**Background**
We develop and make toys for a large toy company, which reopens our prices every year. It wants a remote control robot puppy for children who play on the living-room floor. The puppy moves about, sits down, stands up and stretches. It barks, its eyes light up, and it reacts when its head is stroked. It is a middle-priced toy, and cost weighs heavily in every choice. We plan 100,000 a year. The remote control and the charging lead come from the existing range.

**Goals**
- Moves at 0.2 m/s or more on a hard floor.
- Turns round within a circle 1.2 m across.
- Rises from sitting to standing within 2 s.
- Does not tip over when it sits or stands on an 8° slope.
- Plays for 0.7 hours on a charge, at an average of 3 W.
- Survives a child who forces its legs.
- Shows no wires and no screws from the front.

**Constraints**
- Packed sitting, it fits a display box of 210 × 180 × 210 mm inside (length, width, height).
- Mass 600 g at most, ready to play.
- The supply is 3.7 V nominal, as for the range's approved packs. It charges in the dog through a USB Type-C lead, whose plug body is 12.35 × 6.5 mm.
- The remote works at 2.4 GHz.
- Toy safety standards apply. Whatever a child can grip bears a 90 N pull, and a paw bears as much from the side. The head bears a 50 N shove from behind.
- The battery can be reached only with a tool.
- Indoor use; no protection against water is needed.

---

**What the dog has to do with its legs**

I start with how it moves. Real walking needs at least two driven joints a leg, so eight drives, and at 40 mm a stride 0.2 m/s means five strides a second. That is too dear and too nervous for this toy. I put a wheel in each paw and let the legs swing only to change posture.

Each leg is rigid at elbow or knee, with about 65 mm from its axis to the wheel axle. The shoulders sit 76 mm above the floor and the hips 75 mm behind them. Standing, the trunk is level and the wheels are 144 mm apart. To sit, the hind paws roll forward under the body and the hips sink.

The legs of a pair always swing together. A motor for each leg would add two motors of 17 g and two gear trains for nothing, so one cross shaft drives each pair, and chest and rump share one gearbox design.

**Keeping a sitting dog from falling backwards**

In the deepest crouch the wheelbase is only 56 mm, and I estimate the weight just 5 mm ahead of the hind wheels. So the cell, the loudspeaker and the wheel motors go in front. The front leg shells are 2.3 mm thick; the hind ones are 1.8 mm at the seam and 1.4 mm at the crown. In play the dog sits 7° less deep, which moves the weight to about 11 mm ahead.

**Wheels and steering**

I drive the front wheels. Between sitting and stretching the hips turn about 100° and the shoulders only about 20°, so motor wires through the shoulders twist far less. Two wires pass through each front hub, with a slack loop beside it. A lug on the hub meets ribs in the chest, to keep a forced leg from winding them up. These are still too small: 90 N at a paw puts 90 × 65/11.5 = 509 N on two contacts of 2.1 × 1.4 mm, or 87 MPa, about twice the yield stress of ABS. Lugs and ribs must grow before release.

A flat motor of 15.5 × 12 × 15 mm fits in the lower leg. Four stages of 28:10 give 61:1. At the 0.43 A limit the motor gives 1.6 × 0.43/0.8 = 0.86 mN m, which at 81% efficiency is 0.04 N m at the wheel, or 2 N at the tread. A front tyre carries about 1.4 N, so it slips before the motor stalls. At 0.02 N m the wheel turns at 120 rpm: π × 0.043 × 2 = 0.27 m/s. The front tyres are soft TPE for grip; the hind bands only roll, and are ABS.

Steering comes from running the front wheels at different speeds. With a stiff body the hind wheels would have to skid sideways. A driven waist costs a third gearbox. I choose a free waist hinge with 18° each way and a hairpin spring that brings it back to straight. The front axle then runs on a radius of (80 × cos 18° + 64)/sin 18° = 453 mm. With the wheels' overhang the circle is 1.07 m across.

**Lifting half a kilo with a small motor**

Rising from the deepest crouch is the hard case. The hind wheels carry about 91% of 500 g, 52 mm ahead of the hips: 0.5 × 9.81 × 0.91 × 0.052 = 0.23 N m, or about 0.25 N m with friction.

A 130-size motor with a single-start worm on 32 teeth, then 36:9 and 36:10, gives 461:1. Limited to 1.33 A it makes 3.7 × 1.33/1.9 = 2.6 mN m. At an estimated 37% efficiency that is about 0.44 N m on the shaft, which I rate at 0.43 N m. A spur train alone would waste less, but would need current or a brake to hold a pose; the worm holds by itself.

A locked worm also means that a child who forces a leg breaks teeth. So the output gear rides loose on a toothed nylon plate, held by a spring. The spring rate is 5.1 N/mm and it is squeezed 7.7 mm: 39 N. The teeth lift it by 0.9 mm more before they part, which makes 44 N. At 50° and 6.1 mm radius, with friction of 0.2 to 0.25, it slips at 0.49 to 0.55 N m, or about 8 N at the paws. That is close above the motor's peak, so the friction has to be measured. The position sensor sits on the leg's side of the clutch and loses nothing in a slip.

The shaft is 4.5 mm hexagon steel, 72 mm long. At its 4 mm clip groove, 0.55 N m gives 16 × 550/(π × 4³) = 44 MPa.

The shaft should not carry side loads. At each end an acetal hub with a 17 mm journal turns in an ABS ring, 12.6 mm long, that is shut in the trunk's seam. Two long screws tie each hub to both shells of its leg.

**Shells that open from below and behind**

At 100,000 a year nearly everything is injection-moulded: white ABS for the shells, smoked PC for the visor, TPU for ears and tail, acetal and PA6 for the gears. Walls are about 2 mm with 0.8° draft, and the shells meet on a 0.8 mm lip. To save tools, all four wheel hubs are alike, and so are the leg hubs, the joint rings and the step gears.

Chest and rump part at the height of the leg axes, so gearboxes and legs go in from above and from the sides. The screws enter from below. The head could part left and right, but that would run the seam down the face, through the seats of visor and nose. It parts across the crown instead, is screwed from behind, and traps the flanges of ears and neck. An ear's peg has 33 mm² of section, so 90 N is 2.7 MPa.

**Cell, boards and wires**

0.7 h at 3 W is 2.1 Wh. A 600 mAh pack at 3.7 V holds 2.2 Wh. It measures 25 × 31 × 8 mm and lies in a bay under the chest. The door hooks in with a tab and closes with a captive M2 screw in a brass insert. The main board stands upright behind the front gearbox, with the USB socket at a 13 × 7 mm window in the belly. A slide switch under the rump cuts all drives.

Five wires rise through the neck to the eye board, which carries the lamps and reads a touch foil under the crown. Seven cross the waist; the rear drive's five hang in a loop that pays out as it swings.

**Putting it together**

Gearboxes, legs, face and boards are built apart. Lower rump and lower chest are hinged together, then spring and waist screw go on. Loudspeaker, board, gearboxes and legs follow, the leads are plugged in, and the upper shells close the trunk. The head closes round the neck, and cell and door come last. Only the cell and the front tyres can be changed without opening shells. There are 58 tapping screws, which is a lot of assembly time; I accept it for shells that can be opened for repair.

**Check against the brief**

- Box: met, 189 × 163 × 189 mm in the deepest crouch, against 210 × 180 × 210 mm.
- Mass: about 500 g by estimate; to be weighed.
- Speed: 0.27 m/s by calculation; to be tested.
- Turning circle: 1.07 m by geometry, if the waist reaches its stop; to be tested.
- Rising: the hips turn 73°, and the drive is good for about 100°/s. I pace it at 1.3 s; to be tested.
- Slope: about 9° in the play seat by estimate, to be tested. Missed in the deepest crouch, which rocks back at about 4.5°, so the controller does not sit that deep. Standing, the weight lies about 60 mm from the nearer axle, which is ample: 8° shifts even a weight 190 mm up by only 27 mm.
- Play time: 2.2/3 = 0.74 h with a fresh cell; to be tested. Once the cell has lost 6% it falls short, so a larger pack must be worked out.
- Supply: met, 3.7 V. USB lead: met, its 12.35 × 6.5 mm plug enters the 13 × 7 mm window.
- 2.4 GHz remote: the main board carries the receiver; the link is to be tested.
- Bark, lit eyes and stroking: loudspeaker, lamps and touch foil are provided; to be tested.
- Battery behind a tool: met, the door's screw has a cross recess.
- Wires hidden: met, they run inside shells and hubs. Screws hidden from the front: met. Each front wheel has one in the middle of its dome, but it faces sideways.
- Forced legs: the clutch slips; its torque and wear are to be tested. One leg forced against the other bypasses the clutch; I estimate that this is borne to 2.5 N m, also to be tested. A 90 N pull makes 90 × 0.065 = 5.9 N m: missed. Shaft and hubs must be made stronger, or each leg needs its own clutch.
- 90 N on ears, tail and paws: missed as a lasting load. I estimate that the ABS is overloaded from 22 N at the chest inset's tongue, 26 N in the upper chest and 27 N in the outer leg shells. The short pull of the standards is to be tested, and so is any pull on the nose. Thicker hind shells would help, but they add weight where the sitting dog can least bear it. A piece torn off can choke or cut a child, so the tongue, the upper chest and the outer leg shells must be strengthened to bear the 90 N before release. The model does not have this strengthening yet: its tongue, upper chest and outer leg shells are still the weak ones. The slope then has to be reckoned again, and the dog may have to sit less deep.
- 50 N at the head: missed as a lasting load; the short shove is to be tested. It puts 50 × 0.042 = 2.1 N m on the neck's seat, where an ear's 22 × 0.055 = 1.2 N m already overloads the tongue. The stronger tongue and upper chest must be worked out for this too.
- Toy safety standards: to be tested.
- Price: not costed; parts, tools and assembly must be, before release.

Two more weak spots are my own choices. Leg hubs, gearbox journals and wheel axles run in greased ABS without bushes, which saves parts and leaves wear to be proven. And a joint ring's catch holds only a few newtons until the trunk is closed over its lug, so the legs need care on the line.

design.py (build123d, millimetres) builds the pieces and their assembly, and ends with product, the parts list, where each made piece names the folder of its shop programs. Part 1 of 3:

FILE: design.py
"""Remote-control robot puppy: moulded shells, two worm-driven leg pairs, a self-centring waist, two driven front wheels."""

import math
from functools import cache

from build123d import *


# ---- Stance (x forward, y to the dog's left, z up) ----
WHEEL_R = 21.5
SHOULDER_X = 24
FRONT_LEAN = 57.4  # of the line from shoulder to axle, below straight ahead
TILT = 12.5
SPINE = 75  # shoulder to hip
LEG_Y = 44.5  # seam of the legs
SHOULDER_RANGE, HIP_RANGE, WAIST_SWING = [-78, 48], [-3, 117], 18  # a plus angle swings the paws back; the controller halts the shoulders 3 degrees short of their stops

# ---- Moulding and screws ----
WALL, RUMP_WALL, LEG_WALL = 2, 1.8, {"front": 2.3, "rear": 1.8}  # light behind and stout in front, as the dog sits on its hind wheels
THINNING = 0.4  # of the hind shells, from seam to crown
DRAFT, PIN_DRAFT, SHUT_DRAFT = 0.8, 0.6, 3  # of walls, of pins, and of notches in which core and cavity shut on each other
SLOPE = math.tan(math.radians(DRAFT))
LIP_T, LIP_H, GAP, LEAD_IN = 0.82, 1.2, 0.1, 0.6  # shell joints and slots
RELIEF_DEPTH = 0.7  # room for the vestige of a gate
SCREW_D, PILOT_R, CLEAR_R, BOSS_R, WELL_R, TUBE_R, WELL_FLOOR = 2.2, 0.9, 1.2, 2.15, 2.35, 3.5, 1.8

# ---- Trunk (origin on the shoulder axis, seam at z = 0) ----
# An egg: x of its widest ring, length ahead and behind, half width, height above and below, fullness above and below
CHEST = (3, 26, 63, 34.5, 32, 32.5, 2.5, 2.3)
RUMP = (-78, 64, 30, 34.5, 33, 32, 2.4, 2.6)
PIVOT_X, WAIST_X, STEP_X = -45, -42.5, -33.1  # waist axis, rim of the rump, step of the chest
COLLAR_R, COLLAR_H, COLLAR_PLAY, COLLAR_LAP = 26.3, 24.6, 0.55, 9  # the ball that the rump swings on
RELIEF_X = -45.5  # where the collar's seam steps down for the vestige of a gate
PIVOT_R, TONGUE_R = 2, {1: 4.8, -1: 7}  # above and below
HAIRPIN_R, HAIRPIN_WIRE, HAIRPIN_PITCH, HAIRPIN_TURNS, HAIRPIN_LEG, HAIRPIN_Z = 2.6, 0.7, 0.75, 3.5, 14, -21.2  # the waist's centring spring, on the lower peg
HAIRPIN_SET, POST_TOP, CHEST_POST, RUMP_POST = 30, -16.4, 5.4, 11  # its preload in degrees; the posts between its legs, behind the pivot
PEG_TOP, PEG_SCREW_D, PEG_SCREW_L, PEG_FLANGE_D, PEG_PILOT_R = -18, 2, 6, 6, 0.8  # the lower peg, and the washer-head screw that keeps the spring on it
LOOM_SAG = 13  # of the rear drive's wires beside their gearbox, for the waist's swing
BIB_H, BIB_W = 3.4, 21  # the swelling round the neck
BORDER, BORDER_H = [(28.4, 0), (27.4, 8.4), (25.2, 13.8), (21, 16), (12, 16.8), (2, 16.4), (-5, 12), (-8, 0)], 0.7  # the raised border round the chest inset, from above
SCOOP_AT, SCOOP_ANGLE, SCOOP_R, INSET_T = (34.2, 0, 22.6), 122, 12.5, 1.4  # the chest inset
PANEL_X, PANEL_W, PANEL_Z, PANEL_DEPTH = 18, 11, -8.5, 0.5  # sunk panel under the chest
CHEST_SCREWS = [(19, 16.7), (19, -16.7), (-20.5, 22), (-20.5, -22)]
RUMP_SCREWS = [(-61, 21.7), (-61, -21.7), (-98, 14.5), (-98, -14.5)]
NECK_X, NECK_A, NECK_B, NECK_SEAT, NECK_FLOOR = 4, 6.5, 11.5, 30, 3
NECK_SCREWS = [(x * 2.7, y * 6.9) for x in (-1, 1) for y in (-1, 1)]  # from the middle of the neck
NECK_SLOT = (4.6, 8.8, 1)  # the head loom's plug passes through it
NECK_FLANGE_Z, NECK_FLANGE_T, NECK_FLANGE_W = 38.6, 2.6, 1.8
SHELF_T, SHELF_WEB_Y, SHELF_WEB_T, SHELF_WEB_H = 1.6, (-14.2, -6.5, 6.5, 14.2), 1.2, 8  # in the head, over the neck's flange
BAY_X, BAY_L, BAY_W, BAY_TOP, BAY_WALL, LEDGE = -6, 34, 32, -17.4, 2.4, 1  # battery bay under the chest, where the cell loads the driven wheels
DOOR_SCREW, DOOR_SEAT, TAB_W = (-20, 5), -26.2, 8
DOOR_THREAD, DOOR_SCREW_L, INSERT_L, KEEPER = 2, 6, 4, (4.5, 0.5)  # M2 in a brass insert; a washer keeps the screw in the door
CELL_SIZE, CELL_X = (25, 31, 8), -2  # 802530 lithium polymer pack
CELL_PAD, CELL_SQUEEZE, DOOR_RIB_Y = (20, 22, 2, 2), 0.6, (-9, -4.5, 0, 4.5, 9)  # foam between cell and door: length, width, corner, thickness
SPEAKER_AT, SPEAKER_DIP, HORN_WALL, HORN_LAND = (20.4, 0, -11.6), 25, 1.4, 0.5  # it faces ahead and a little down into a horn that ends at the grille
GRILLE_X, GRILLE_Y, GRILLE_W = (17.6, 22.4), (-5.7, -1.9, 1.9, 5.7), 2
SWITCH_X, SWITCH_Z, SWITCH_PITCH, SWITCH_TRAVEL = -79, -24, 15, 3
SWITCH_SCREWS = [(SWITCH_X, y * SWITCH_PITCH / 2) for y in (-1, 1)]
BOARD_X, BOARD_T, BOARD_CORNERS = -30.4, 1.2, [(23, 6.5), (17.3, 17.3), (11, 22)]  # 3.2 behind the gearbox, for the sockets' pins
BOARD_GUIDE_Y, BOARD_FOOT_Y, BOARD_HEAD_Y = 20.3, 14, 4  # its guides and the ribs at its lower and upper edge
USB_AT, USB_SIZE, USB_WINDOW = (-6.5, -22.6), (8.94, 6.8, 3.16), (7, 13)  # USB Type-C charging socket: its mouth on the board, its shell, and the way for a plug of 6.5 x 12.35
TAIL = [(0, 36.5), (5.2, 34.4), (8.8, 28), (9, 20), (6.4, 11.5), (4, 5), (0, 1.2)]  # across, along
TAIL_HOLE = [(0, 31.6), (3, 30.2), (4.9, 26), (4.9, 20.5), (3.4, 14.5), (1.8, 11), (0, 9.8)]
TAIL_T, TAIL_BOW, TAIL_AT, TAIL_ANGLE, TAIL_COLLAR_R = 3.8, 8.5, (-99.3, 0, 22), 144, 6.2
TAIL_NECK, TAIL_GRIP, TAIL_BARB = (6, 3.8), 2.2, 0.8

# ---- Head (origin in its middle, seam at x = 0) ----
HEAD_AT = (NECK_X, 0, 73.6)  # on the trunk
HEAD_R, BROW_X, SKULL_X = 39.6, 41, 38.3
MUZZLE_Z, MUZZLE_X, MUZZLE_W, MUZZLE_UP, MUZZLE_DOWN, MUZZLE_N, MUZZLE_BLEND = -6.5, 47.5, 36.5, 23, 32.8, 2.5, 2
VISOR = [(40.5, 0, 9.6), (40.5, 9, 8), (38, 19, 4.2), (31, 27.5, 2.4), (22.5, 33, 7), (15.5, 34, 14.5), (12.5, 30.5, 23), (12, 24.5, 29), (14.5, 18, 32.6), (18, 9, 34.4), (19.5, 0, 34.8)]
VISOR_APEX = (-10, 0, 13)  # the window tapers toward this point
VISOR_POSTS, VISOR_POST_X = [(0, 13), (0, 21.5)], 26
NOSE = [(0, 3.6), (5.4, 3.2), (9.2, 1.8), (9.9, -1.3), (7.8, -5.4), (4.1, -8.3), (0, -9.3)]  # y, z
NOSE_X, NOSE_H, NOSE_MIDDLE = 42.5, 8.8, -1.8
HEAD_SCREWS = [(17, 31), (-17, 31), (22, -24), (-22, -24)]  # y, z
WELL_LIP_X, WELL_LIP_OUT = -8.5, 2.2  # the rims of the two upper wells end in a land
CROWN_Y, CROWN_W, CROWN_FROM, CROWN_TO, CROWN_H = (-12, 0, 12), 4.6, -9.5, 5.5, 0.45  # three strokes over the touch foil
SEAM_JOG, SEAM_JOG_Z = 4.5, (18.8, 21.8)  # the seam steps back over each ear
EAR = [(0, 9.5), (8.5, 6), (14.5, -4.5), (17.5, -20.5), (17, -36), (10.5, -48.5), (0, -52.5)]
EAR_HOLE = [(0, -4.5), (6, -7.5), (9.8, -15.5), (11.3, -26.5), (10.5, -37), (6.5, -45), (0, -47.5)]
EAR_T, EAR_AT, EAR_BACK, EAR_SPREAD, EAR_HANG = 4.2, (0, 38.1, 13), 5.5, 9, 12.5
EAR_BOW, EAR_BOW_FROM = 9.5, -14  # its lower half curls toward the cheek
EAR_PEG, EAR_GRIP, EAR_FLANGE_W, EAR_FLANGE_T, EAR_FLANGE_TILT = (2.8, 3.8), 3.2, 1.7, 2.5, 10
MASK_X, MASK_Z, MASK_L, MASK_H, MASK_FRONT, MASK_LEAN, MASK_T = 11, 15.5, 51, 21, 21.5, 30, 1.3
MASK_SCREWS, EYE_Y = [(29, 0), (-29, 0)], 14.5

# ---- Legs (origin on the leg's axis, x forward, y up, z outward from the seam) ----
JOINT = {"front": (9, -25), "rear": (13, -26.5)}  # elbow and knee, moulded rigid
AXLE = {"front": (37.3, -53), "rear": (55, -33.6)}
SHIN = {
    "front": [(9, -17.5), (16, -20.5), (23, -27), (32, -30), (42, -29.7), (49.5, -33), (53.5, -41), (53, -51), (47.5, -59.8), (38, -63.3), (26, -62), (14, -56), (6, -46), (2, -35), (2.5, -23)],
    "rear": [(13, -18.5), (23, -19.7), (33, -19.5), (43, -16.3), (54, -13.8), (65, -17.5), (72, -27), (72.5, -38), (66, -47.5), (54, -51), (41, -48.5), (28, -42), (16, -35), (7.5, -31), (5.8, -24)],
}
SHIN_IN, SHIN_OUT = {"front": 14.5, "rear": 8.6}, {"front": 11.8, "rear": 10.2}
PAW_Z, PAW_R = {"front": 9.2, "rear": 7.4}, 22.3  # the hollow that the wheel runs in
THRUST_R, THRUST_H = 3.4, 0.4  # the pad in it that the wheel's hub runs against, which keeps the hub's gate clear
THIGH_R, THIGH_END_R, THIGH_IN, THIGH_OUT = 15.2, 10.5, 8, 11.2
BARREL_R, BARREL_IN, BARREL_OUT = 10.5, 12, 13
LEG_SCREWS = {"front": [JOINT["front"], (40.3, -35.5), (21.5, -53)], "rear": [JOINT["rear"], (60, -22), (46, -42)]}
LEG_SCREW_Z = {"front": -6.6, "rear": -3}  # where the bosses meet
DISC_R, DISC_SUNK, DISC_PEG_R = 8.9, 0.8, 1.6
RING_R, RING_FROM, RING_TUBE_FROM, RING_TO = 16.2, 25.8, 23.7, LEG_Y - THIGH_IN - 0.2
RING_PLAY, LUG_R, CATCH_R, LUG_W, LUG_T = 0.15, 18.7, 17.1, 14, 2  # a lug above and a ramped catch below
SEAT_RIB_X, SEAT_RIB_T, SEAT_RIB_FROM, SEAT_RIB_Z, RING_KEY = 5, 1.2, 18.2, 13.4, 1.3  # the trunk's ribs for them; the lower middle one keys the ring
HUB_R, HUB_FROM, HUB_FLANGE_R, HUB_SCREW_X, HUB_KEY, HUB_WIRE, HUB_GRIP = 8.5, 22, 10, 5.7, 6.4, 5.6, 6
STOP_R, STOP_T = 12.6, 1.4  # the hub's stop lug, and the ribs in the chest that it meets
KNEE_RIB_L, LEG_RIB_T, RIB_ROOT_R = 24, 1, 0.4
HUB_SEAT_R, HUB_SEAT_T = 10, 3  # the pad that the hub is screwed to

# ---- Wheels (origin in the middle of the band, z outward) ----
WHEEL_WALL, DOME_WALL = 3, {"front": 2.8, "rear": 1.8}
BAND_W, BAND_EDGE_R, BAND_SEAT_R, DOME_H, RIM_BACK, RIM_R, WHEEL_GAP = 12, 20.4, 18.4, 17, 10.2, 18.2, 0.6
DOME_SCREWS, DOME_SCREW_Z, BAND_PLAY = (9, (45, 225)), 4, 0.2  # the rear dome's screws, from the hub's back; the hard band on its seat
SPIGOT_R = BAND_SEAT_R - WHEEL_WALL - 0.2  # of the domes, in the hub
DOME_R = (BAND_EDGE_R - 0.1) / math.sqrt(1 - (BAND_W / 2 / DOME_H) ** 2)  # of the dome's ellipse
AXLE_D, AXLE_BOSS_R, AXLE_GRIP, AXLE_FROM, COLLAR_Z = 3, 2.9, 7.8, {"front": -9.5, "rear": -6.4}, 3

# ---- Leg gearbox (origin on the cross shaft, x toward the waist, y up, z along the shaft) ----
WORM_M, WORM_D, WORM_L, WORM_TEETH = 0.4, 5.2, 8.8, 32
PINION_TEETH, SHIFT = 10, 0.4
MID_M, MID_PINION, MID_TEETH, OUT_M, OUT_TEETH = 0.5, 9, 36, 0.7, 36
MID_ANGLE, WORM_ANGLE = -15, 75
CASE = [(-15.1, 24.9), (-15.1, 9.5), (-18, 7), (-18, -4.5), (-7, -15.8), (27.2, -15.8), (27.2, 10.5), (24.4, 14), (24.4, 19.3), (19.3, 24.9)]
CASE_WALL, CASE_H, COVER_H, CASE_SCREWS = 1.5, 11.7, 17.8, [(-15.3, 4), (24.3, -12.9), (16.5, 22)]
REST_X = 12  # where the trunk's ribs bear on its top and bottom
MOTOR_X, MOTOR_D, MOTOR_FLATS, MOTOR_L, MOTOR_BOSS_R, MOTOR_TAB = 11.5, 20.1, 15.1, 25, 3.05, 6.6  # 130 size
SHAFT_AF, SHAFT_L, JOURNAL_R, PIN_R, PIN_PLAY = 4.5, 72, 4.6, 1, 0.07  # the E-clips pass through the journals' bores
CLIP_D, CLIP_OUTSIDE, CLIP_T = 4, 9, 0.7  # DIN 6799 4
CLIP_Z = (-CASE_H - 0.3 - CLIP_T, COVER_H + 0.3)
WORM_WHEEL_W, MID_Z, MID_W, OUT_Z, OUT_W = 3, 2.8, 3.6, 10.9, 5
CLUTCH_R, CLUTCH_Z, CLUTCH_TEETH, CLUTCH_LIFT, CLUTCH_FLANK, SLEEVE_R = 7.8, 13.7, 8, 0.9, 50, 3.6
MID_PINION_Z = OUT_Z - CLUTCH_LIFT - 0.3  # the output gear stays in mesh while the clutch ratchets
SPRING_D, SPRING_WIRE, SPRING_COILS, SPRING_FREE, SPRING_Z = 10.5, 1.2, 5, 27, -8.4  # 40 N as fitted
SPRING_L = OUT_Z - SPRING_Z
BUSH_R, BUSH_SHOULDER = JOURNAL_R + 1.4, CASE_WALL - CASE_H + 0.2
SENSOR_Z, SENSOR_T, SENSOR_SCREW = -13, 3, (0, -9.5)

# ---- Wheel drive (in the front leg) ----
TRAIN_M, TRAIN_TEETH, TRAIN_ANGLES = 0.5, 28, (56, 166, 178, 152)  # from the axle to the motor; the second pinion stands clear of the axle gear's tips
TRAIN_W, TRAIN_PINION_W, TRAIN_STEP, TRAIN_TOP, TRAIN_PIN_L = 2.4, 3.6, 3.2, 3.9, 16
SMALL_D, SMALL_FLATS, SMALL_L, SMALL_Z = 15.5, 12, 15, 3.1  # the short can of the flat 030 family
SHOE_W, SHOE_LAP, WIRE_GRIP_AT = 6, 1.6, (3, -17)

# ---- Loudspeaker ----
SPEAKER_D = 23  # outside diameter
SPEAKER_H = 4.5  # depth over all
SPEAKER_RIM = 1.8  # width of the gasket on the rim
SPEAKER_RIM_H = 0.6  # gasket thickness
SPEAKER_TRAY = 2.4  # basket depth, rim to floor
SPEAKER_FLOOR = 17  # diameter of the basket's floor
SPEAKER_CUP = 11  # magnet cup diameter
SPEAKER_VENT = 1.8  # vents in the floor

# ---- Plugs: pitch, length beyond the row, width, height with the plug in; place on the main board (x, y, side) ----
PLUG_SIZES = {"PH": (2, 3.9, 4.5, 7.5), "PicoBlade": (1.25, 3, 3.2, 5.5)}
PLUGS = {  # all stand above the trunk's seam, but for the cell's, which lies across and looks into the battery bay
    "front drive": ("PH", 5, (16, 5.6, -1)), "right wheel": ("PicoBlade", 2, (15.4, 14.8, -1)),
    "head": ("PicoBlade", 5, (-14.2, 13.6, -1)), "left wheel": ("PicoBlade", 2, (-14.2, 6.4, -1)), "speaker": ("PicoBlade", 2, (-14.2, 1.1, -1)),
    "rear drive": ("PH", 5, (-9, 12, 1)), "switch": ("PH", 2, (9, 15, 1)), "cell": ("PH", 6, (6.5, -18.9, -1), 90),
}
CELL_POLES = ("CELL", "CELL", None, "NTC", "GND", "GND")  # one way stays empty: the cell's plug is the only one of six, and enters no other socket
EYE_PLUG, TOUCH_PAD = ("PicoBlade", 5, (0, 2, -1)), (0, 23.5)


def polar(r, angle, start=(0, 0)):
    return start[0] + r * math.cos(math.radians(angle)), start[1] + r * math.sin(math.radians(angle))


def slanted(at, angle):
    """A plane whose z rises at angle from +x, with its y across the dog."""
    c, s = polar(1, angle)
    return Plane(at, x_dir=(s, 0, -c), z_dir=(c, 0, s))


REACH = {leg: math.hypot(*at) for leg, at in AXLE.items()}
SHOULDER = (SHOULDER_X, WHEEL_R + polar(REACH["front"], FRONT_LEAN)[1])  # x, z
HIP = polar(SPINE, 180 + TILT, SHOULDER)
SITTING = math.degrees(math.asin((HIP[1] - WHEEL_R) / REACH["rear"]))  # the lean of the hind legs
LEG_TURN = {leg: math.degrees(math.atan2(-AXLE[leg][1], AXLE[leg][0])) - lean for leg, lean in (("front", FRONT_LEAN), ("rear", SITTING))}
MID_AT = polar(OUT_M * (OUT_TEETH + PINION_TEETH) / 2, MID_ANGLE)
WORM_WHEEL_AT = polar(MID_M * (MID_TEETH + MID_PINION) / 2, WORM_ANGLE, MID_AT)
CASE_DOMES = [(15.15, (0, 0)), (6.7, MID_AT)]  # over the output gear and its pinion
MOTOR_Y = WORM_WHEEL_AT[1] + (WORM_M * WORM_TEETH + WORM_D) / 2
TRAIN_AT = [AXLE["front"]]
for angle in TRAIN_ANGLES:
    TRAIN_AT.append(polar(TRAIN_M * (TRAIN_TEETH + PINION_TEETH) / 2, angle, TRAIN_AT[-1]))
REAR_DOME_SCREWS = [polar(DOME_SCREWS[0], angle) for angle in DOME_SCREWS[1]]
TRAIN_Z = [TRAIN_TOP - TRAIN_STEP * k for k in (3, 2, 1, 0)]  # under each wheel, from the axle on

X, Y, Z = Vector(1, 0, 0), Vector(0, 1, 0), Vector(0, 0, 1)
LOW = (Align.CENTER, Align.CENTER, Align.MIN)
TRUNK = Pos(SHOULDER[0], 0, SHOULDER[1]) * Rot(0, -TILT, 0)
HEAD = TRUNK * Pos(HEAD_AT)
AHEAD = Plane.YZ.location  # features of the head are drawn with z forward
TAIL_ROOT = slanted(TAIL_AT, TAIL_ANGLE).location * Rot(0, 0, 90) * Rot(90, 0, 0)  # y along the tail
EAR_LOOP, EAR_FLANGE = Pos(-EAR_BACK, 0) * Rot(0, 0, -EAR_HANG), Rot(-EAR_FLANGE_TILT, 0, 0)  # on the peg
MASK_FACE = slanted((MASK_FRONT, 0, MASK_Z), MASK_LEAN).location * Rot(0, 0, 90)  # x across, y up the face
LOUDSPEAKER = slanted(SPEAKER_AT, -SPEAKER_DIP).location * Rot(0, 0, -90)  # its terminals, on -y, lie at the top
SMALL_MOTOR = Pos(*TRAIN_AT[4], SMALL_Z) * Rot(0, 0, TRAIN_ANGLES[3] - 90)  # its leads on +y


# ======== Plain features ========
def rod(r, z0, z1, at=(0, 0), draft=0.0):
    """A round post or hole along z, of radius r at z0, that widens toward z1 by its draft."""
    plane = Plane((*at, z0), z_dir=(0, 0, math.copysign(1, z1 - z0)))
    return Solid.make_cone(r, r + abs(z1 - z0) * math.tan(math.radians(draft)), abs(z1 - z0), plane) if draft else Solid.make_cylinder(r, abs(z1 - z0), plane)


def brick(x0, x1, y0, y1, z0, z1, draft=0.0):
    """A rib or pocket of these sizes at z0, that widens toward z1 by its draft."""
    (x0, x1), (y0, y1), grow = sorted((x0, x1)), sorted((y0, y1)), abs(z1 - z0) * math.tan(math.radians(draft))
    if not draft:
        return Solid.make_box(x1 - x0, y1 - y0, abs(z1 - z0), Plane((x0, y0, min(z0, z1))))
    return Solid.make_loft([Wire.make_polygon([(x0 - g, y0 - g, z), (x1 + g, y0 - g, z), (x1 + g, y1 + g, z), (x0 - g, y1 + g, z)]) for g, z in ((0, z0), (grow, z1))], ruled=True)


def oval(a, b, z0, z1, at=(0, 0), draft=0.0):
    """Like rod, with half axes a and b."""
    grow = abs(z1 - z0) * math.tan(math.radians(draft))
    return Solid.make_loft([loop([(at[0] + (a + g) * c, at[1] + (b + g) * s, z) for c, s in (polar(1, 22.5 * k + 45) for k in range(16))]) for g, z in ((0, z0), (grow, z1))], ruled=True)


def pad(x, y, length, width, corner, z0, z1, draft=DRAFT):
    """A rounded block of these sizes at z0, that widens toward z1 by its draft."""
    with BuildPart() as block:
        with BuildSketch(Plane((x, y, z0))):
            RectangleRounded(length, width, corner)
        extrude(amount=abs(z1 - z0), dir=(0, 0, z1 - z0), taper=-draft)
    return block.part.solid()


def slot(x, width, mouth, floor, lead=LEAD_IN):
    """A slot across the dog, of this width at its floor, that opens toward its mouth and ends there in a funnel."""
    way = math.copysign(1, mouth - floor)
    throat = width / 2 + abs(mouth - floor) * math.tan(math.radians(PIN_DRAFT))
    half = [(width / 2, floor), (throat, mouth - way * 1.5 * lead), (throat + lead * 4 / 3, mouth + way * lead / 2)]
    return Solid.extrude(Face(Wire.make_polygon([(x + u, -40, z) for u, z in half + [(-u, z) for u, z in half[::-1]]])), Y * 80)


def layer(z0, z1, reach=150):
    return brick(-reach, reach, -reach, reach, z0, z1)


def turned(points):
    """A body of revolution about z from its half section (r, z)."""
    return Solid.revolve(Face(Wire.make_polygon([(r, 0, z) for r, z in points])), 360, Axis.Z)


def hexagon(across, z0, z1, draft=0.0):
    """A hexagon along z with flats toward y, that widens toward z1 by its draft."""
    wider = across + 2 * abs(z1 - z0) * math.tan(math.radians(draft))
    ends = [Wire.make_polygon([(*polar(size / math.sqrt(3), 60 * k), z) for k in range(6)]) for size, z in ((across, z0), (wider, z1))]
    return Solid.make_loft(ends, ruled=True) if draft else Solid.extrude(Face(ends[0]), Z * (z1 - z0))


def pilot(at, z0, z1, r=PILOT_R):
    """The tapering hole for a thread-forming screw, with its lead-in at z0."""
    way, end = math.copysign(1, z1 - z0), r - abs(z1 - z0) * math.tan(math.radians(PIN_DRAFT))
    return Pos(*at) * turned([(0, z0 - way * 0.05), (r + 0.3, z0 - way * 0.05), (r, z0 + way * 0.35), (end, z1), (0, z1)])


def well(at, z0, z1):
    """The way for a screw through a floor at z0, and the well of its head, out to z1."""
    way = math.copysign(1, z1 - z0)
    return Pos(*at) * turned([(0, z0 - way * 2), (CLEAR_R, z0 - way * 2), (CLEAR_R, z0 + way * WELL_FLOOR), (WELL_R, z0 + way * WELL_FLOOR), (WELL_R + abs(z1 - z0) * SLOPE, z1), (0, z1)])


def within(body, features):
    """What lies inside body of each feature."""
    return [solid for feature in features for solid in (feature & body).solids()]


# ======== Sculpted bodies ========
def loop(points):
    """A smooth closed line through points."""
    return Wire([Edge.make_spline([Vector(p) for p in points], periodic=True, parameters=list(range(len(points) + 1)))])


def both_sides(half, across=0):
    """The whole of a symmetric outline that starts and ends on its middle line."""
    return [*half, *(tuple(-v if k == across else v for k, v in enumerate(p)) for p in half[-2:0:-1])]


def spaced(points, count):
    """A closed outline as count points at even steps, taken from the middle one of three laps."""
    line = Edge.make_spline([Vector(p) for p in [*points * 3, points[0]]])
    return [line.position_at((1 + k / count) / 3) for k in range(count)]


def drawn_in(ring, by):
    """An anticlockwise outline, moved inward."""
    return [p + Z.cross(ring[(k + 1) % len(ring)] - ring[k - 1]).normalized() * by for k, p in enumerate(ring)]


def ease(x, start, end):
    t = min(max((x - start) / (end - start), 0), 1)
    return t * t * (3 - 2 * t)


def skin(rings, inset=0.0):
    """A smooth solid through rings of points that follow each other along x, moved inward by inset."""
    moved = []
    for i, ring in enumerate(rings):
        before, after = rings[max(i - 1, 0)], rings[min(i + 1, len(rings) - 1)]
        moved.append([p + (after[k] - before[k]).cross(ring[(k + 1) % len(ring)] - ring[k - 1]).normalized() * inset for k, p in enumerate(ring)])
    for i in (0, -1):
        level = sum(p.X for p in moved[i]) / len(moved[i])
        moved[i] = [Vector(level, p.Y, p.Z) for p in moved[i]]
    return Solid.make_loft([loop(ring) for ring in moved])


def seam_band(body, inner, outer, z0, z1, plane=Plane.XY):
    """The lip or rebate of a shell: what lies between two insets of its seam, from z0 to z1 across it."""
    faces = [(plane * Face.make_rect(300, 300) & body(inset)).faces()[0] for inset in (outer, inner)]
    return Solid.extrude(Face(faces[0].outer_wire(), [faces[1].outer_wire()]).translate(plane.z_dir * z0), plane.z_dir * (z1 - z0))


def lip(body, wall, plane=Plane.XY):
    return seam_band(body, wall - 0.05, wall - 0.05 - LIP_T, -0.4, LIP_H, plane)


def rebate(body, wall, plane=Plane.XY):
    return seam_band(body, wall + 0.4, wall - 0.05 - LIP_T - GAP, -0.4, LIP_H + GAP, plane)


def egg_radius(egg, x, c, s):
    middle, ahead, behind, wide, above, below, n_above, n_below = egg
    high, n = (above, n_above) if s > 0 else (below, n_below)
    return (abs(c / wide) ** n + abs(s / high) ** n) ** (-1 / n) * math.sqrt(1 - ((x - middle) / (ahead if x > middle else behind)) ** 2)


def round_about(count):
    """Cosine and sine of count even steps, starting beside the bottom."""
    return [polar(1, 360 * (k + 0.5) / count - 90) for k in range(count)]


@cache
def rump_body(inset=0.0):
    """An egg whose mouth is drawn to the oval of the collar."""
    middle, _, behind = RUMP[:3]
    rings = []
    for x in [middle - behind * math.sin(math.radians(a)) for a in range(87, 0, -9)] + [middle + 2 + 4.7 * k for k in range(9)]:
        ring = []
        for c, s in round_about(28):
            mouth = 1 / math.hypot(c / (COLLAR_R + COLLAR_PLAY + RUMP_WALL), s / (COLLAR_H + COLLAR_PLAY + RUMP_WALL))
            r = egg_radius(RUMP, x, c, s) + (mouth - egg_radius(RUMP, WAIST_X, c, s)) * ease(x, WAIST_X - 22, WAIST_X + 1)
            ring.append(Vector(x, r * c, r * s))
        rings.append(ring)
    return skin(rings, inset)


@cache
def chest_body(inset=0.0):
    """An egg that swells round the neck, and steps down to the ball of the waist."""
    middle, ahead = CHEST[:2]
    rings = []
    for x in [PIVOT_X - 8 + 2.3 * k for k in range(25)] + [middle + ahead * math.sin(math.radians(a)) for a in range(3, 88, 6)]:
        ring = []
        for c, s in round_about(40):
            ball = math.sqrt(1 - (min(x - PIVOT_X, 20) / COLLAR_R) ** 2) / math.hypot(c / COLLAR_R, s / COLLAR_H)
            step = STEP_X - 3 * s * s
            r = ball + (egg_radius(CHEST, x, c, s) - ball) * ease(x, step - 3.5, step + 4.5)
            p = Vector(x, r * c, r * s)
            swell = BIB_H * ease(abs(p.Y), BIB_W, BIB_W - 9) * ease(p.Z, 5, 22) * (0.35 * ease(x, -17, -7) + 0.65 * ease(x, 7, 19))
            ring.append(p + (p - X * middle).normalized() * swell)
        rings.append(ring)
    return skin(rings, inset)


@cache
def scoop_body(grow=0.0):
    r = SCOOP_R + grow
    with BuildPart() as scoop:
        with BuildSketch(Plane.XZ):
            with BuildLine():
                RadiusArc((0, -r), (r, 0), -r)
                Polyline((r, 0), (r, 40), (0, 40), (0, -r))
            make_face()
        revolve(axis=Axis.Z)
    return slanted(SCOOP_AT, SCOOP_ANGLE) * scoop.part.solid()


def head_point(way):
    """Where a ray from the head's middle leaves it: a round skull with the muzzle blended on."""
    skull = 1 / math.hypot(way.X / (BROW_X if way.X > 0 else SKULL_X), way.Y / HEAD_R, way.Z / HEAD_R)
    low, high = 0.0, 2.0 * HEAD_R
    for _ in range(24):
        muzzle = (low + high) / 2
        x, y, z = (v * muzzle for v in way)
        across = math.hypot(y / MUZZLE_W, (z - MUZZLE_Z) / (MUZZLE_UP if z > MUZZLE_Z else MUZZLE_DOWN))
        inside = abs(x / (MUZZLE_X if x > 0 else SKULL_X / 2)) ** MUZZLE_N + across**2 < 1
        low, high = (muzzle, high) if inside else (low, muzzle)
    blend = MUZZLE_BLEND * ease(way.X, 0, 0.8) + 0.01
    return way * (max(skull, muzzle) + max(blend - abs(skull - muzzle), 0) ** 2 / (4 * blend))


@cache
def head_rings():
    """From the back of the skull to the tip of the muzzle, which lies below the middle."""
    rays = lambda along, out: (Vector(along, out * c, out * s + 0.8 * MUZZLE_Z / MUZZLE_X * max(along, 0) ** 3).normalized() for c, s in round_about(32))
    return [[head_point(ray) for ray in rays(*polar(1, a))] for a in range(177, 0, -6)]


@cache
def head_body(inset=0.0):
    return skin(head_rings(), inset)


@cache
def visor_cone(shrink=0.0):
    """The tapering window of the visor."""
    apex = Vector(VISOR_APEX)
    rays = [Vector(p) - apex for p in both_sides(VISOR, 1)]
    return Solid.make_loft([loop([apex + ray * (reach / ray.X) + X * 2 * shrink for ray in rays]) for reach in (8, 66)], ruled=True)


def nose_ring(x, size=1.0, grow=0.0, lean=0.0):
    """The nose's outline at x, scaled about its middle and then moved outward; lean brings its lower edge forward."""
    middle = Vector(0, NOSE_MIDDLE)
    return AHEAD * loop([p + Z * (x - lean * (p.Y - NOSE_MIDDLE)) for p in drawn_in([middle + (p - middle) * size for p in spaced(both_sides(NOSE)[::-1], 24)], -grow)])


def pillow(outline, spine, height, top, fullness, side, inset, past):
    """Half a limb on one side of its seam: the outline draws in toward its spine, to the share top, as it rises to height."""
    a, b, outline, height = Vector(spine[0]), Vector(spine[1]), drawn_in(outline, inset), height - inset
    feet = [a + (b - a) * min(max((p - a).dot(b - a) / (b - a).length ** 2, 0), 1) for p in outline]
    reach = sum((p - f).length for p, f in zip(outline, feet)) / len(outline) * (1 - top)
    fine = [(0, -past)] + [(1 - math.cos(t) ** (2 / fullness), height * math.sin(t) ** (2 / fullness)) for t in (math.pi / 2 * k / 200 for k in range(200))] + [(1, height)]
    run = [0]
    for (u, z), (v, w) in zip(fine, fine[1:]):
        run.append(run[-1] + math.hypot((v - u) * reach, w - z))
    rings = []
    for step in (run[-1] * k / 11 for k in range(12)):
        i = min(sum(r <= step for r in run), len(run) - 1)
        drawn, z = (p + (q - p) * (step - run[i - 1]) / (run[i] - run[i - 1]) for p, q in zip(fine[i - 1], fine[i]))
        rings.append([f + (p - f) * (1 - (1 - top) * drawn - 2 * SLOPE * z / (p - f).length) + Z * z * side for p, f in zip(outline, feet)])
    return Solid.make_loft([loop(ring) for ring in rings])


def thigh_outline(leg):
    """A drop from the leg's axis to just past its elbow or knee, and its spine."""
    way = Vector(JOINT[leg]).normalized()
    end, across = Vector(JOINT[leg]).length - 6, Z.cross(way)
    half = [polar(THIGH_R, a) for a in (-90, -60, -30, 0)] + [(THIGH_R - 1.3, end / 2)]
    half += [(u, end + 0.8 * v) for u, v in (polar(THIGH_END_R, a) for a in (10, 50, 90))]
    return spaced([across * -u + way * v for u, v in both_sides(half)], 28), ((0, 0), way * (end - 3))


@cache
def leg_body(leg, side, inset=0.0):
    """Thigh, joint barrel and shin on the outer (1) or inner (-1) side of the seam; it runs a little past the seam."""
    height = BARREL_OUT - inset * (1 + DISC_SUNK / LEG_WALL[leg]) if side > 0 else BARREL_IN - inset
    barrel = rod(BARREL_R - inset, -side, side * height, JOINT[leg], -1.5)
    barrel = barrel.fillet(max(1 - inset, 0.3), [barrel.edges().filter_by(GeomType.CIRCLE).sort_by(Axis.Z)[-1 if side > 0 else 0]])
    spine = JOINT[leg], Vector(AXLE[leg]) + Y * 6
    with BuildPart() as body:
        add(pillow(spaced(SHIN[leg][::-1], 36), spine, *((SHIN_OUT[leg], 0.72, 3.2) if side > 0 else (SHIN_IN[leg], 0.6, 2.9)), side, inset, 2.5))
        if side > 0:
            add(rod(PAW_R + inset, PAW_Z[leg] - inset, 20, AXLE[leg], 12), mode=Mode.SUBTRACT)
        add(pillow(*thigh_outline(leg), *((THIGH_OUT, 0.2, 2.5) if side > 0 else (THIGH_IN, 0.8, 3.6)), side, inset, 2))
        add(barrel)
    return body.part.solid()


def loop_plate(outline, hole, levels, lift=lambda p: 0):
    """A ring between two outlines; levels gives (inset, z) up its rounded edge, and lift bends it."""
    faces, ends = [], []
    for points, way in ((outline, 1), (hole, -1)):
        ring = spaced(both_sides(points)[::-1], 28)
        wires = [loop([p + Z * (z + lift(p)) for p in drawn_in(ring, way * inset)]) for inset, z in levels]
        faces += Shell.make_loft(wires).faces()
        ends.append((wires[0], wires[-1]))
    faces += [Face.make_surface_from_curves(a.edges()[0], b.edges()[0]) for a, b in zip(*ends)]
    plate = Solid(Shell(faces))
    return plate if plate.volume > 0 else Solid(plate.wrapped.Reversed())


# ======== Head ========
def ear_root(side):
    """In the head: the ear's peg, with y up the ear and z outward."""
    return Pos(EAR_AT[0], side * EAR_AT[1], EAR_AT[2]) * Rot(side * EAR_SPREAD, 0, 0) * Rot(90, 90 + 90 * side, 0)


def head_openings(grow=0.0):
    """The notches of both ear pegs and of the neck, which lie in the seam."""
    neck = oval(NECK_A + 0.25 + grow, NECK_B + 0.25 + grow, -HEAD_R - 4, NECK_FLANGE_Z - HEAD_AT[2] + 0.5)
    return [ear_root(side) * oval(EAR_PEG[0] + GAP + grow, EAR_PEG[1] + GAP + grow, -5, 4) for side in (-1, 1)] + [neck]


def seam_jogs(grow=0.0, start=0.0):
    """The room of the face's two tongues, which reach into the skull above the ears."""
    return [AHEAD * brick(side * 26, side * 42, SEAM_JOG_Z[0] - grow, SEAM_JOG_Z[1] + grow, -SEAM_JOG - grow, start, SHUT_DRAFT) for side in (-1, 1)]


def neck_shelf(way, under, over):
    """The shelf over the neck's flange and its four webs, of which the outer two reach down to the wall; their corners are rounded."""
    ends = []
    for x in (0.1, 45):
        grow = x * math.tan(math.radians(PIN_DRAFT))
        with BuildSketch() as section:
            with Locations((0, over + (SHELF_T + 0.1) / 2)):
                Rectangle(2 * SHELF_WEB_Y[-1], SHELF_T - 0.1 + 2 * grow)
            for y in SHELF_WEB_Y:
                foot = under - 6 if abs(y) > NECK_B else over + 0.5
                with Locations((y, foot)):
                    Rectangle(SHELF_WEB_T + 2 * grow, over + SHELF_WEB_H + grow - foot, align=(Align.CENTER, Align.MIN))
            fillet(section.vertices().filter_by_position(Axis.Y, over - 1, over + SHELF_T + 1), SHELF_WEB_T / 2)
        ends.append(Pos(0, 0, way * x) * section.sketch.face().outer_wire())
    return AHEAD * Solid.make_loft(ends, ruled=True)


def head_half(way):
    """What face (1) and skull (-1) share: the wall, the crown strokes and the socket for the neck's flange: a floor, and a shelf on four webs."""
    under, over = NECK_FLANGE_Z - HEAD_AT[2] - GAP, NECK_FLANGE_Z - HEAD_AT[2] + NECK_FLANGE_T + GAP
    strokes = [AHEAD * brick(y - CROWN_W / 2, y + CROWN_W / 2, 30, 45, 0, CROWN_TO if way > 0 else CROWN_FROM, -2) for y in CROWN_Y]
    groove = [AHEAD * brick(-14, 14, under - 6, under, 0, way * 17, -0.6), neck_shelf(way, under, over)]
    with BuildPart() as half:
        add(head_body() & AHEAD * layer(0, way * 60))
        add(within(head_body(-CROWN_H), strokes))
        add(head_body(WALL), mode=Mode.SUBTRACT)
        add(within(head_body(WALL / 2 + 0.2), groove))
        add(oval(NECK_A - 2, NECK_SLOT[1] / 2 + 0.6, under, over + SHELF_T + 1), mode=Mode.SUBTRACT)
    return half.part


def nose_relief():
    """A dent in the floor of the nose's pocket, under the gate at the top of its rim."""
    return AHEAD * pad(0, NOSE[0][1] - 1, 3.2, 2, 0.5, NOSE_X - RELIEF_DEPTH, NOSE_X + GAP)


def make_face_shell():
    bosses = [rod(BOSS_R, 0, 30, at, DRAFT) for at in HEAD_SCREWS] + [rod(BOSS_R, MASK_X + MASK_T, 35, at, DRAFT) for at in MASK_SCREWS]
    nose_pad = Solid.make_loft([nose_ring(NOSE_X - WELL_FLOOR, grow=1.5), nose_ring(NOSE_X + 8, grow=1.8)], ruled=True)
    pilots = [pilot(at, 0, 9 if at[1] > 0 else 17) for at in HEAD_SCREWS] + [pilot(at, MASK_X + MASK_T, 25) for at in MASK_SCREWS]
    hollow = AHEAD * rod(HEAD_R - WALL + 0.05, 1, -SEAM_JOG - 1, draft=PIN_DRAFT)
    with BuildPart() as face:
        add(head_half(1))
        add(rebate(head_body, WALL, Plane.YZ).cut(*seam_jogs(0.2, 2)), mode=Mode.SUBTRACT)
        add([tongue - hollow for tongue in within(head_body(0.02), seam_jogs(start=0.3))])
        add(within(head_body(WALL / 2 + 0.2), [AHEAD * boss for boss in bosses] + [nose_pad]))
        add(visor_cone(), mode=Mode.SUBTRACT)
        add(Solid.make_loft([nose_ring(NOSE_X, grow=GAP), nose_ring(NOSE_X + 10, grow=GAP + 0.2)], ruled=True), mode=Mode.SUBTRACT)
        add(nose_relief(), mode=Mode.SUBTRACT)
        add([AHEAD * hole for hole in pilots + [rod(CLEAR_R, NOSE_X - 3, NOSE_X + 1, (0, NOSE_MIDDLE))]], mode=Mode.SUBTRACT)
        add(head_openings(), mode=Mode.SUBTRACT)
    return face.part


def well_lips(grow=0.0):
    """The upper screw wells leave the skull at a flat angle; these cut their thin rims back."""
    centres = [Vector(at) + Vector(at).normalized() * WELL_LIP_OUT for at in HEAD_SCREWS[:2]]
    return [AHEAD * rod(WELL_R + grow, WELL_LIP_X + grow, -30, (at.X, at.Y), DRAFT) for at in centres]


def make_skull_shell():
    with BuildPart() as skull:
        add(head_half(-1))
        add(within(head_body(WALL / 2 + 0.2), [AHEAD * rod(TUBE_R, 0, -30, at, DRAFT) for at in HEAD_SCREWS]))
        add(lip(head_body, WALL, Plane.YZ).cut(*(AHEAD * rod(TUBE_R + 1, -1, 2, at) for at in HEAD_SCREWS), AHEAD * brick(-15, 15, -45, -30, -1, 2)))
        add([AHEAD * well(at, 0, -30) for at in HEAD_SCREWS], mode=Mode.SUBTRACT)
        add(well_lips(), mode=Mode.SUBTRACT)
        add(head_openings() + seam_jogs(GAP, 2), mode=Mode.SUBTRACT)
    return skull.part


def make_visor():
    with BuildPart() as visor:
        add(head_body() & visor_cone(0.04))
        add(head_body(WALL), mode=Mode.SUBTRACT)
        add(within(head_body(WALL / 2 + 0.2), [AHEAD * rod(BOSS_R, VISOR_POST_X, 45, at, DRAFT) for at in VISOR_POSTS]))
        add([AHEAD * pilot(at, VISOR_POST_X, math.sqrt((HEAD_R - 1.6) ** 2 - at[1] ** 2)) for at in VISOR_POSTS], mode=Mode.SUBTRACT)
    return visor.part


def nose_body(inset=0.0):
    steps = [(-1 * bool(inset), 1), (1.8, 0.992), (3.6, 0.975), (5.3, 0.92), (6.7, 0.81), (7.7, 0.65), (8.3, 0.46), (8.65, 0.26), (NOSE_H, 0.06)]  # height, size
    return Solid.make_loft([nose_ring(NOSE_X + x * (1 - inset / NOSE_H), size * (1 - inset / 7.5), lean=0.03 * max(x, 0)) for x, size in steps])


def make_nose():
    with BuildPart() as nose:
        add(nose_body())
        add(nose_body(1.5), mode=Mode.SUBTRACT)
        add(AHEAD * rod(BOSS_R, NOSE_X, NOSE_X + NOSE_H - 1.2, (0, NOSE_MIDDLE), DRAFT))
        add(AHEAD * pilot((0, NOSE_MIDDLE), NOSE_X, NOSE_X + NOSE_H - 1.5), mode=Mode.SUBTRACT)
    return nose.part


def ear_lift(p):
    return -EAR_BOW * (min(p.Y - EAR_BOW_FROM, 0) / (EAR[-1][1] - EAR_BOW_FROM)) ** 2


def make_right_ear():
    """A loop on an oval peg, whose flange lies behind the head's wall."""
    edge = [(0, 0), (0.02, 0.15), (0.04, 0.35), (0.07, 0.57), (0.39, 0.78), (1.01, 0.94), (1.77, 1)]  # inset, share of the thickness
    with BuildPart() as ear:
        add(EAR_LOOP * loop_plate(EAR, EAR_HOLE, [(inset, h * EAR_T) for inset, h in edge], ear_lift))
        add(oval(*EAR_PEG, -EAR_GRIP - EAR_FLANGE_T / 2, 1))
        add(EAR_FLANGE * oval(*(half + EAR_FLANGE_W for half in EAR_PEG), -EAR_GRIP, -EAR_GRIP - EAR_FLANGE_T, draft=-3))
    return ear.part


def make_left_ear():
    with BuildPart() as ear:
        add(make_right_ear())
        mirror(about=Plane.YZ, mode=Mode.REPLACE)
    return ear.part


def eye_windows():
    """Heart and brow of each eye, as seen from ahead."""
    with BuildSketch() as heart:
        with BuildLine():
            Spline((0, 2.6), (2.8, 4.2), (5.6, 1.4), (3.8, -2.8), (0, -5.4))
            mirror(about=Plane.YZ)
        make_face()
    with BuildSketch() as brow:
        SlotArc(Edge.make_three_point_arc((-4.4, 6.4), (0, 7.8), (4.2, 6.4)), 1.5)
    return [Pos(side * EYE_Y, MASK_Z - 1.6) * shape.sketch.face() for side in (-1, 1) for shape in (heart, brow)]


def mask_tub(inset=0.0, back=MASK_X):
    """The outside of the mask, or with inset the room in it, rounded where its wall meets its face."""
    with BuildPart() as tub:
        add(AHEAD * pad(0, MASK_Z, MASK_L - 2 * inset, MASK_H - 2 * inset, 8 - inset, back, 35, -1))
        add(MASK_FACE * layer(-inset, -40), mode=Mode.INTERSECT)
        fillet(tub.faces().filter_by(Plane(MASK_FACE))[0].edges(), MASK_T - inset / 2)
    return tub.part.solid()


def make_eye_mask():
    """A tub that faces the visor; ribs part the light of hearts and brows."""
    ribs = [AHEAD * brick(y - 0.5, y + 0.5, 0, 30, MASK_X + 2, 35, 0.6) for y in (-6, 6)]
    ribs += [AHEAD * brick(y, 5 * y, MASK_Z + 2.85, MASK_Z + 3.85, MASK_X + 2.5, 35, 0.6) for y in (-6, 6)]
    with BuildPart() as mask:
        add(mask_tub())
        with BuildSketch(Plane.YZ.offset(MASK_X)):
            for y, z in MASK_SCREWS:
                with Locations(((y + 0.7 * y) / 2, (z + 9) / 2)):
                    SlotCenterPoint((0, 0), (0.15 * y, (z - 9) / 2), 7)
        extrude(amount=MASK_T)
        add(mask_tub(MASK_T, MASK_X - 1), mode=Mode.SUBTRACT)
        add(within(mask_tub(MASK_T / 2), ribs))
        add([AHEAD * rod(TUBE_R, VISOR_POST_X, MASK_X + 5, at, DRAFT) - MASK_FACE * layer(-MASK_T + 0.1, -40) for at in VISOR_POSTS])
        add([AHEAD * well(at, VISOR_POST_X, MASK_X) for at in VISOR_POSTS], mode=Mode.SUBTRACT)
        add([AHEAD * rod(BOSS_R + 0.3, VISOR_POST_X, 35, at, 2) for at in VISOR_POSTS], mode=Mode.SUBTRACT)
        add([AHEAD * Solid.extrude(Pos(0, 0, MASK_X + 3) * window, Z * 25) for window in eye_windows()], mode=Mode.SUBTRACT)
        add([AHEAD * rod(CLEAR_R, MASK_X - 1, MASK_X + 3, at) for at in MASK_SCREWS], mode=Mode.SUBTRACT)
    return mask.part


DIFFUSER = (16, 19, 4, 0.25)  # width, height, corner, film


def make_diffuser():
    with BuildPart() as film:
        with BuildSketch():
            RectangleRounded(*DIFFUSER[:3])
        extrude(amount=DIFFUSER[3])
    return film.part


EYE_BOARD = [(-32.5, -3.5), (32.5, -3.5), (32.5, 6), (21, 26), (-21, 26), (-32.5, 6)]


def make_eye_board():
    with BuildPart() as board:
        with BuildSketch():
            Polygon(*EYE_BOARD, align=None)
            with Locations(*MASK_SCREWS):
                Circle(CLEAR_R, mode=Mode.SUBTRACT)
        extrude(amount=BOARD_T)
    return board.part


def make_touch_foil():
    with BuildPart() as foil:
        add(head_body(WALL + 0.03) & brick(-15, -2, -12, 12, 20, 45))
        add(head_body(WALL + 0.23), mode=Mode.SUBTRACT)
    return foil.part

def make_neck():
    """An oval post on the chest, held by four screws through its whole height; the two halves of the head close under its flange."""
    foot, top = NECK_SEAT + INSET_T, NECK_FLANGE_Z + NECK_FLANGE_T
    with BuildPart() as neck:
        add(oval(NECK_A, NECK_B, foot, top, draft=DRAFT))
        add(oval(NECK_A + NECK_FLANGE_W, NECK_B + NECK_FLANGE_W, NECK_FLANGE_Z, top, draft=DRAFT))
        add(pad(0, 0, 2 * (NECK_A - 2), NECK_SLOT[1] + 0.4, 1.5, foot + 1.6, top + 1), mode=Mode.SUBTRACT)
        add([pilot(at, foot, top) for at in NECK_SCREWS], mode=Mode.SUBTRACT)
        add(pad(0, 0, *NECK_SLOT, foot - 1, foot + 3), mode=Mode.SUBTRACT)
    return neck.part


# ======== Trunk ========
def ring_notches(x, grow=0.0):
    return [Pos(x, 0, 0) * Rot(90, 0, 0) * rod(RING_R + RING_PLAY + grow, side * (RING_FROM - GAP), side * LEG_Y) for side in (-1, 1)]


def ring_seats(x, side):
    """Above (1) or below (-1) each joint ring: ribs behind it, and a face for its lug or catch, so that a leg can't tilt it."""
    behind, before, seats = RING_FROM - GAP - 0.05, RING_FROM + LUG_T + GAP, []
    for y in (-1, 1):
        notch = [brick(x - LUG_W, x + LUG_W, y * behind, y * before, *heights) for heights in ((LUG_R + 0.2, 0, 0.6), (SEAT_RIB_Z + 2 * LEAD_IN, SEAT_RIB_Z - 1, 35))]
        for dx in (-SEAT_RIB_X, 0, SEAT_RIB_X):
            rib = brick(x + dx - SEAT_RIB_T / 2, x + dx + SEAT_RIB_T / 2, y * SEAT_RIB_FROM, y * (36 if side > 0 else behind), side * SEAT_RIB_Z, side * 35, 0.6)
            seats += [rib.cut(*notch)] if side > 0 else [rib] * bool(dx)
        if side < 0:
            seats.append(brick(x - LUG_W / 2, x + LUG_W / 2, y * before, y * 36, -SEAT_RIB_Z, -35, 0.6))
    return seats


def ring_keys(x):
    """The lower middle ribs: each enters the notch of its ring as the leg is pushed on, and holds it upright."""
    return [brick(x - SEAT_RIB_T / 2, x + SEAT_RIB_T / 2, y * SEAT_RIB_FROM, y * (RING_FROM + RING_KEY), -SEAT_RIB_Z, -35, 0.6) for y in (-1, 1)]


def collar_end(side):
    """What is cut off behind the collar: it laps the rim at the sides, and keeps a tongue round the pivot."""
    back = 40 * math.tan(math.radians(COLLAR_LAP))
    corners = [(PIVOT_X, 0), (PIVOT_X - back, 40), (-80, 40), (-80, -40), (PIVOT_X - back, -40)]
    wedge = Solid.make_loft([Wire.make_polygon([(x + SLOPE * abs(z), y, z) for x, y in corners]) for z in (-2 * side, 40 * side)], ruled=True)
    return wedge - rod(TONGUE_R[side], 0, 45 * side, (PIVOT_X, 0), -DRAFT / 2).translate(Z * 15 * side)


def hairpin_post(behind, foot):
    """A post between the legs of the waist's spring."""
    return pad(PIVOT_X - behind, 0, 2.2, 2 * HAIRPIN_R - HAIRPIN_WIRE - 0.1, 0.8, POST_TOP, foot, PIN_DRAFT)


def board_ribs(side):
    """Above (1): two funnelled ribs that catch the main board's top edge. Below (-1): a deep guide at each side, and two ribs that it stands in."""
    middle, width, (_, (y0, z0), (y1, top)) = BOARD_X - BOARD_T / 2, BOARD_T + 0.16, BOARD_CORNERS
    edge = (top if side > 0 else z0 + (top - z0) * (y0 - BOARD_FOOT_Y) / (y0 - y1)) + GAP
    start, lead = (BOARD_HEAD_Y, 1) if side > 0 else (BOARD_FOOT_Y, LEAD_IN)
    ribs = [brick(middle - 1.7 - lead, middle + 1.7 + lead, y * start, y * (start + 1.2), side * (edge - 3.4), side * 35, DRAFT) - slot(middle, width, side * (edge - 3.4), side * edge, lead) for y in (-1, 1)]
    if side < 0:
        ribs += [brick(middle - 2.1, middle + 2.1, y * BOARD_GUIDE_Y, y * 32, -0.6, -25, 0.6) - slot(middle, width, -0.6, -12.4) for y in (-1, 1)]
    return ribs


def chest_half(side):
    """What the upper (1) and lower (-1) chest share: the wall, and the ribs that hold the main board."""
    with BuildPart() as half:
        add(chest_body() & layer(0, 50 * side))
        if side > 0:
            add(Solid.make_loft([loop([p + Z * z for p in drawn_in(spaced(both_sides(BORDER, 1), 28), z * SLOPE)]) for z in (2, 40)], ruled=True) & chest_body(-BORDER_H))
        add(chest_body(WALL), mode=Mode.SUBTRACT)
        add(within(chest_body(WALL / 2 + 0.2), board_ribs(side)))
    return half.part


def case_rest(x, side):
    """A rib that bears on the top (1) or bottom (-1) of a gearbox; the upper one has two horns beside it."""
    level = (CASE[0][1] if side > 0 else CASE[4][1]) + side * GAP
    rib = brick(x - 0.6, x + 0.6, -CASE_H - 1.7, CASE_H + 1.7, level - 3 * (side > 0), side * 40, DRAFT)
    return rib - brick(x - 2, x + 2, -CASE_H - GAP, CASE_H + GAP, level, 0, 2) if side > 0 else rib


def neck_pocket(grow, z0, z1, draft=DRAFT):
    return pad(NECK_X + 3, 0, 2 * (NECK_A + 3 + grow), 2 * (NECK_B + grow), NECK_A + grow, z0, z1, draft)


def neck_holes():
    return [rod(CLEAR_R, NECK_SEAT - 4, NECK_SEAT + 3, (NECK_X + x, y)) for x, y in NECK_SCREWS] + [pad(NECK_X, 0, *NECK_SLOT, NECK_SEAT + 3, NECK_SEAT - 4)]


def make_upper_chest():
    inside = [rod(BOSS_R, 0, 40, at, 0.6) for at in CHEST_SCREWS] + [case_rest(-REST_X, 1), neck_pocket(1.6, NECK_SEAT - NECK_FLOOR, 40), *ring_seats(0, 1)]
    inside += [Pos(x, y) * Rot(0, 0, math.copysign(35 if x > 0 else 90, y)) * brick(1.5, 12, -0.5, 0.5, LIP_H + 0.8, 40, 0.6) for x, y in CHEST_SCREWS]
    with BuildPart() as shell:
        add(chest_half(1))
        add(rebate(chest_body, WALL) & brick(STEP_X + 6, 50, -50, 50, -5, 5), mode=Mode.SUBTRACT)
        add(within(chest_body(WALL / 2 + 0.2), inside))
        add(scoop_body(INSET_T + GAP), mode=Mode.SUBTRACT)
        add(neck_pocket(0.15, NECK_SEAT, 40), mode=Mode.SUBTRACT)
        add(neck_holes() + [pilot(at, 0, 14 if at[0] > 0 else 17) for at in CHEST_SCREWS], mode=Mode.SUBTRACT)
        add([*ring_notches(0), collar_end(1), rod(PIVOT_R + 0.15, 15, 30, (PIVOT_X, 0))], mode=Mode.SUBTRACT)
    return shell.part


def bay(grow, z0=BAY_TOP, z1=-40):
    return pad(BAY_X, 0, BAY_L + 2 * grow, BAY_W + 2 * grow, 1.5 + grow, z0, z1)


def cell_room():
    """The hollow of the bay, rounded under its roof by as much as the cell leaves free."""
    with BuildPart() as room:
        add(bay(0))
        fillet(room.faces().sort_by(Axis.Z)[-1].edges(), (BAY_W - CELL_SIZE[1]) / 2)
    return room.part


def tab_window(grow=0.0):
    return brick(BAY_X + BAY_L / 2 - 0.5 - grow, BAY_X + BAY_L / 2 + 5, -TAB_W / 2 - 0.3 - grow, TAB_W / 2 + 0.3 + grow, -31, BAY_TOP + 3, SHUT_DRAFT)


def plug_window(grow=0.0):
    """The notch in the bay's back wall, in which the cell's socket lies."""
    (pitch, ends, wide, *_), (_, ways, (y, z, _), _), back = PLUG_SIZES["PH"], PLUGS["cell"], BAY_X - BAY_L / 2
    half = ((ways - 1) * pitch + ends) / 2 + LEAD_IN + grow
    return brick(back - 5, back + 0.6 + grow, -y - half, -y + half, z - wide / 2 - 0.4 - grow, BAY_TOP + 5, SHUT_DRAFT)


def usb_window():
    return pad(BOARD_X - BOARD_T - USB_SIZE[2] / 2, -USB_AT[0], *USB_WINDOW, 1.5, -18, -35)


def chest_panel():
    return pad(PANEL_X + 10, 0, 20, 2 * PANEL_W, 2, PANEL_Z, -40, 1.5)


def grille():
    return [pad(sum(GRILLE_X) / 2, y, GRILLE_X[1] - GRILLE_X[0], GRILLE_W, 0.8, -14, -40, 0.6) for y in GRILLE_Y]


def speaker_horn():
    """An oval well over the grille, cut off aslant for the loudspeaker's gasket, and two ribs that cradle its rim. Its low lip is thickened, and ends in a land."""
    x, r = SPEAKER_AT[0], SPEAKER_D / 2
    a, b = (r - SPEAKER_RIM) * math.sin(math.radians(SPEAKER_DIP)), r - HORN_WALL + 0.2
    with BuildPart() as horn:
        add([oval(a + HORN_WALL, b + HORN_WALL, -0.6, -35, (x, 0), PIN_DRAFT), brick(x, 32, -7, 7, -0.8, -35, PIN_DRAFT)])
        add(LOUDSPEAKER * layer(0, 40), mode=Mode.INTERSECT)
        add([brick(BAY_X + BAY_L / 2 + 1, x, y - 0.6, y + 0.6, -19.4, -35, PIN_DRAFT) - LOUDSPEAKER * rod(r + GAP, 0, -12) for y in (-6.4, 6.4)])
        add(oval(a - HORN_LAND / 2, b, -36, 0, (x + HORN_LAND / 2, 0), PIN_DRAFT), mode=Mode.SUBTRACT)
        add(LOUDSPEAKER * rod(r - SPEAKER_RIM + HORN_LAND, -0.5, 2) & brick(0, x - 1, -r, r, 0, -35), mode=Mode.SUBTRACT)
    return horn.part


def shoulder_stops():
    """Ribs up to the seam, before and behind each front hub: its lug lands on them, so that a forced leg can't wind up its wires."""
    return [brick(x * (HUB_FLANGE_R + 0.5), x * (26 if x > 0 else 18), y * HUB_FROM, y * (HUB_FROM + STOP_T), 0, -35, 0.6) for x in (-1, 1) for y in (-1, 1)]


def gate_relief(grow=0.0):
    """A step in the collar's seam, inside the rump, that clears the vestige of the upper chest's gate."""
    return brick(PIVOT_X - 6, RELIEF_X + grow, COLLAR_R - 2 * WALL, COLLAR_R + 1, -RELIEF_DEPTH - grow, 1, SHUT_DRAFT)
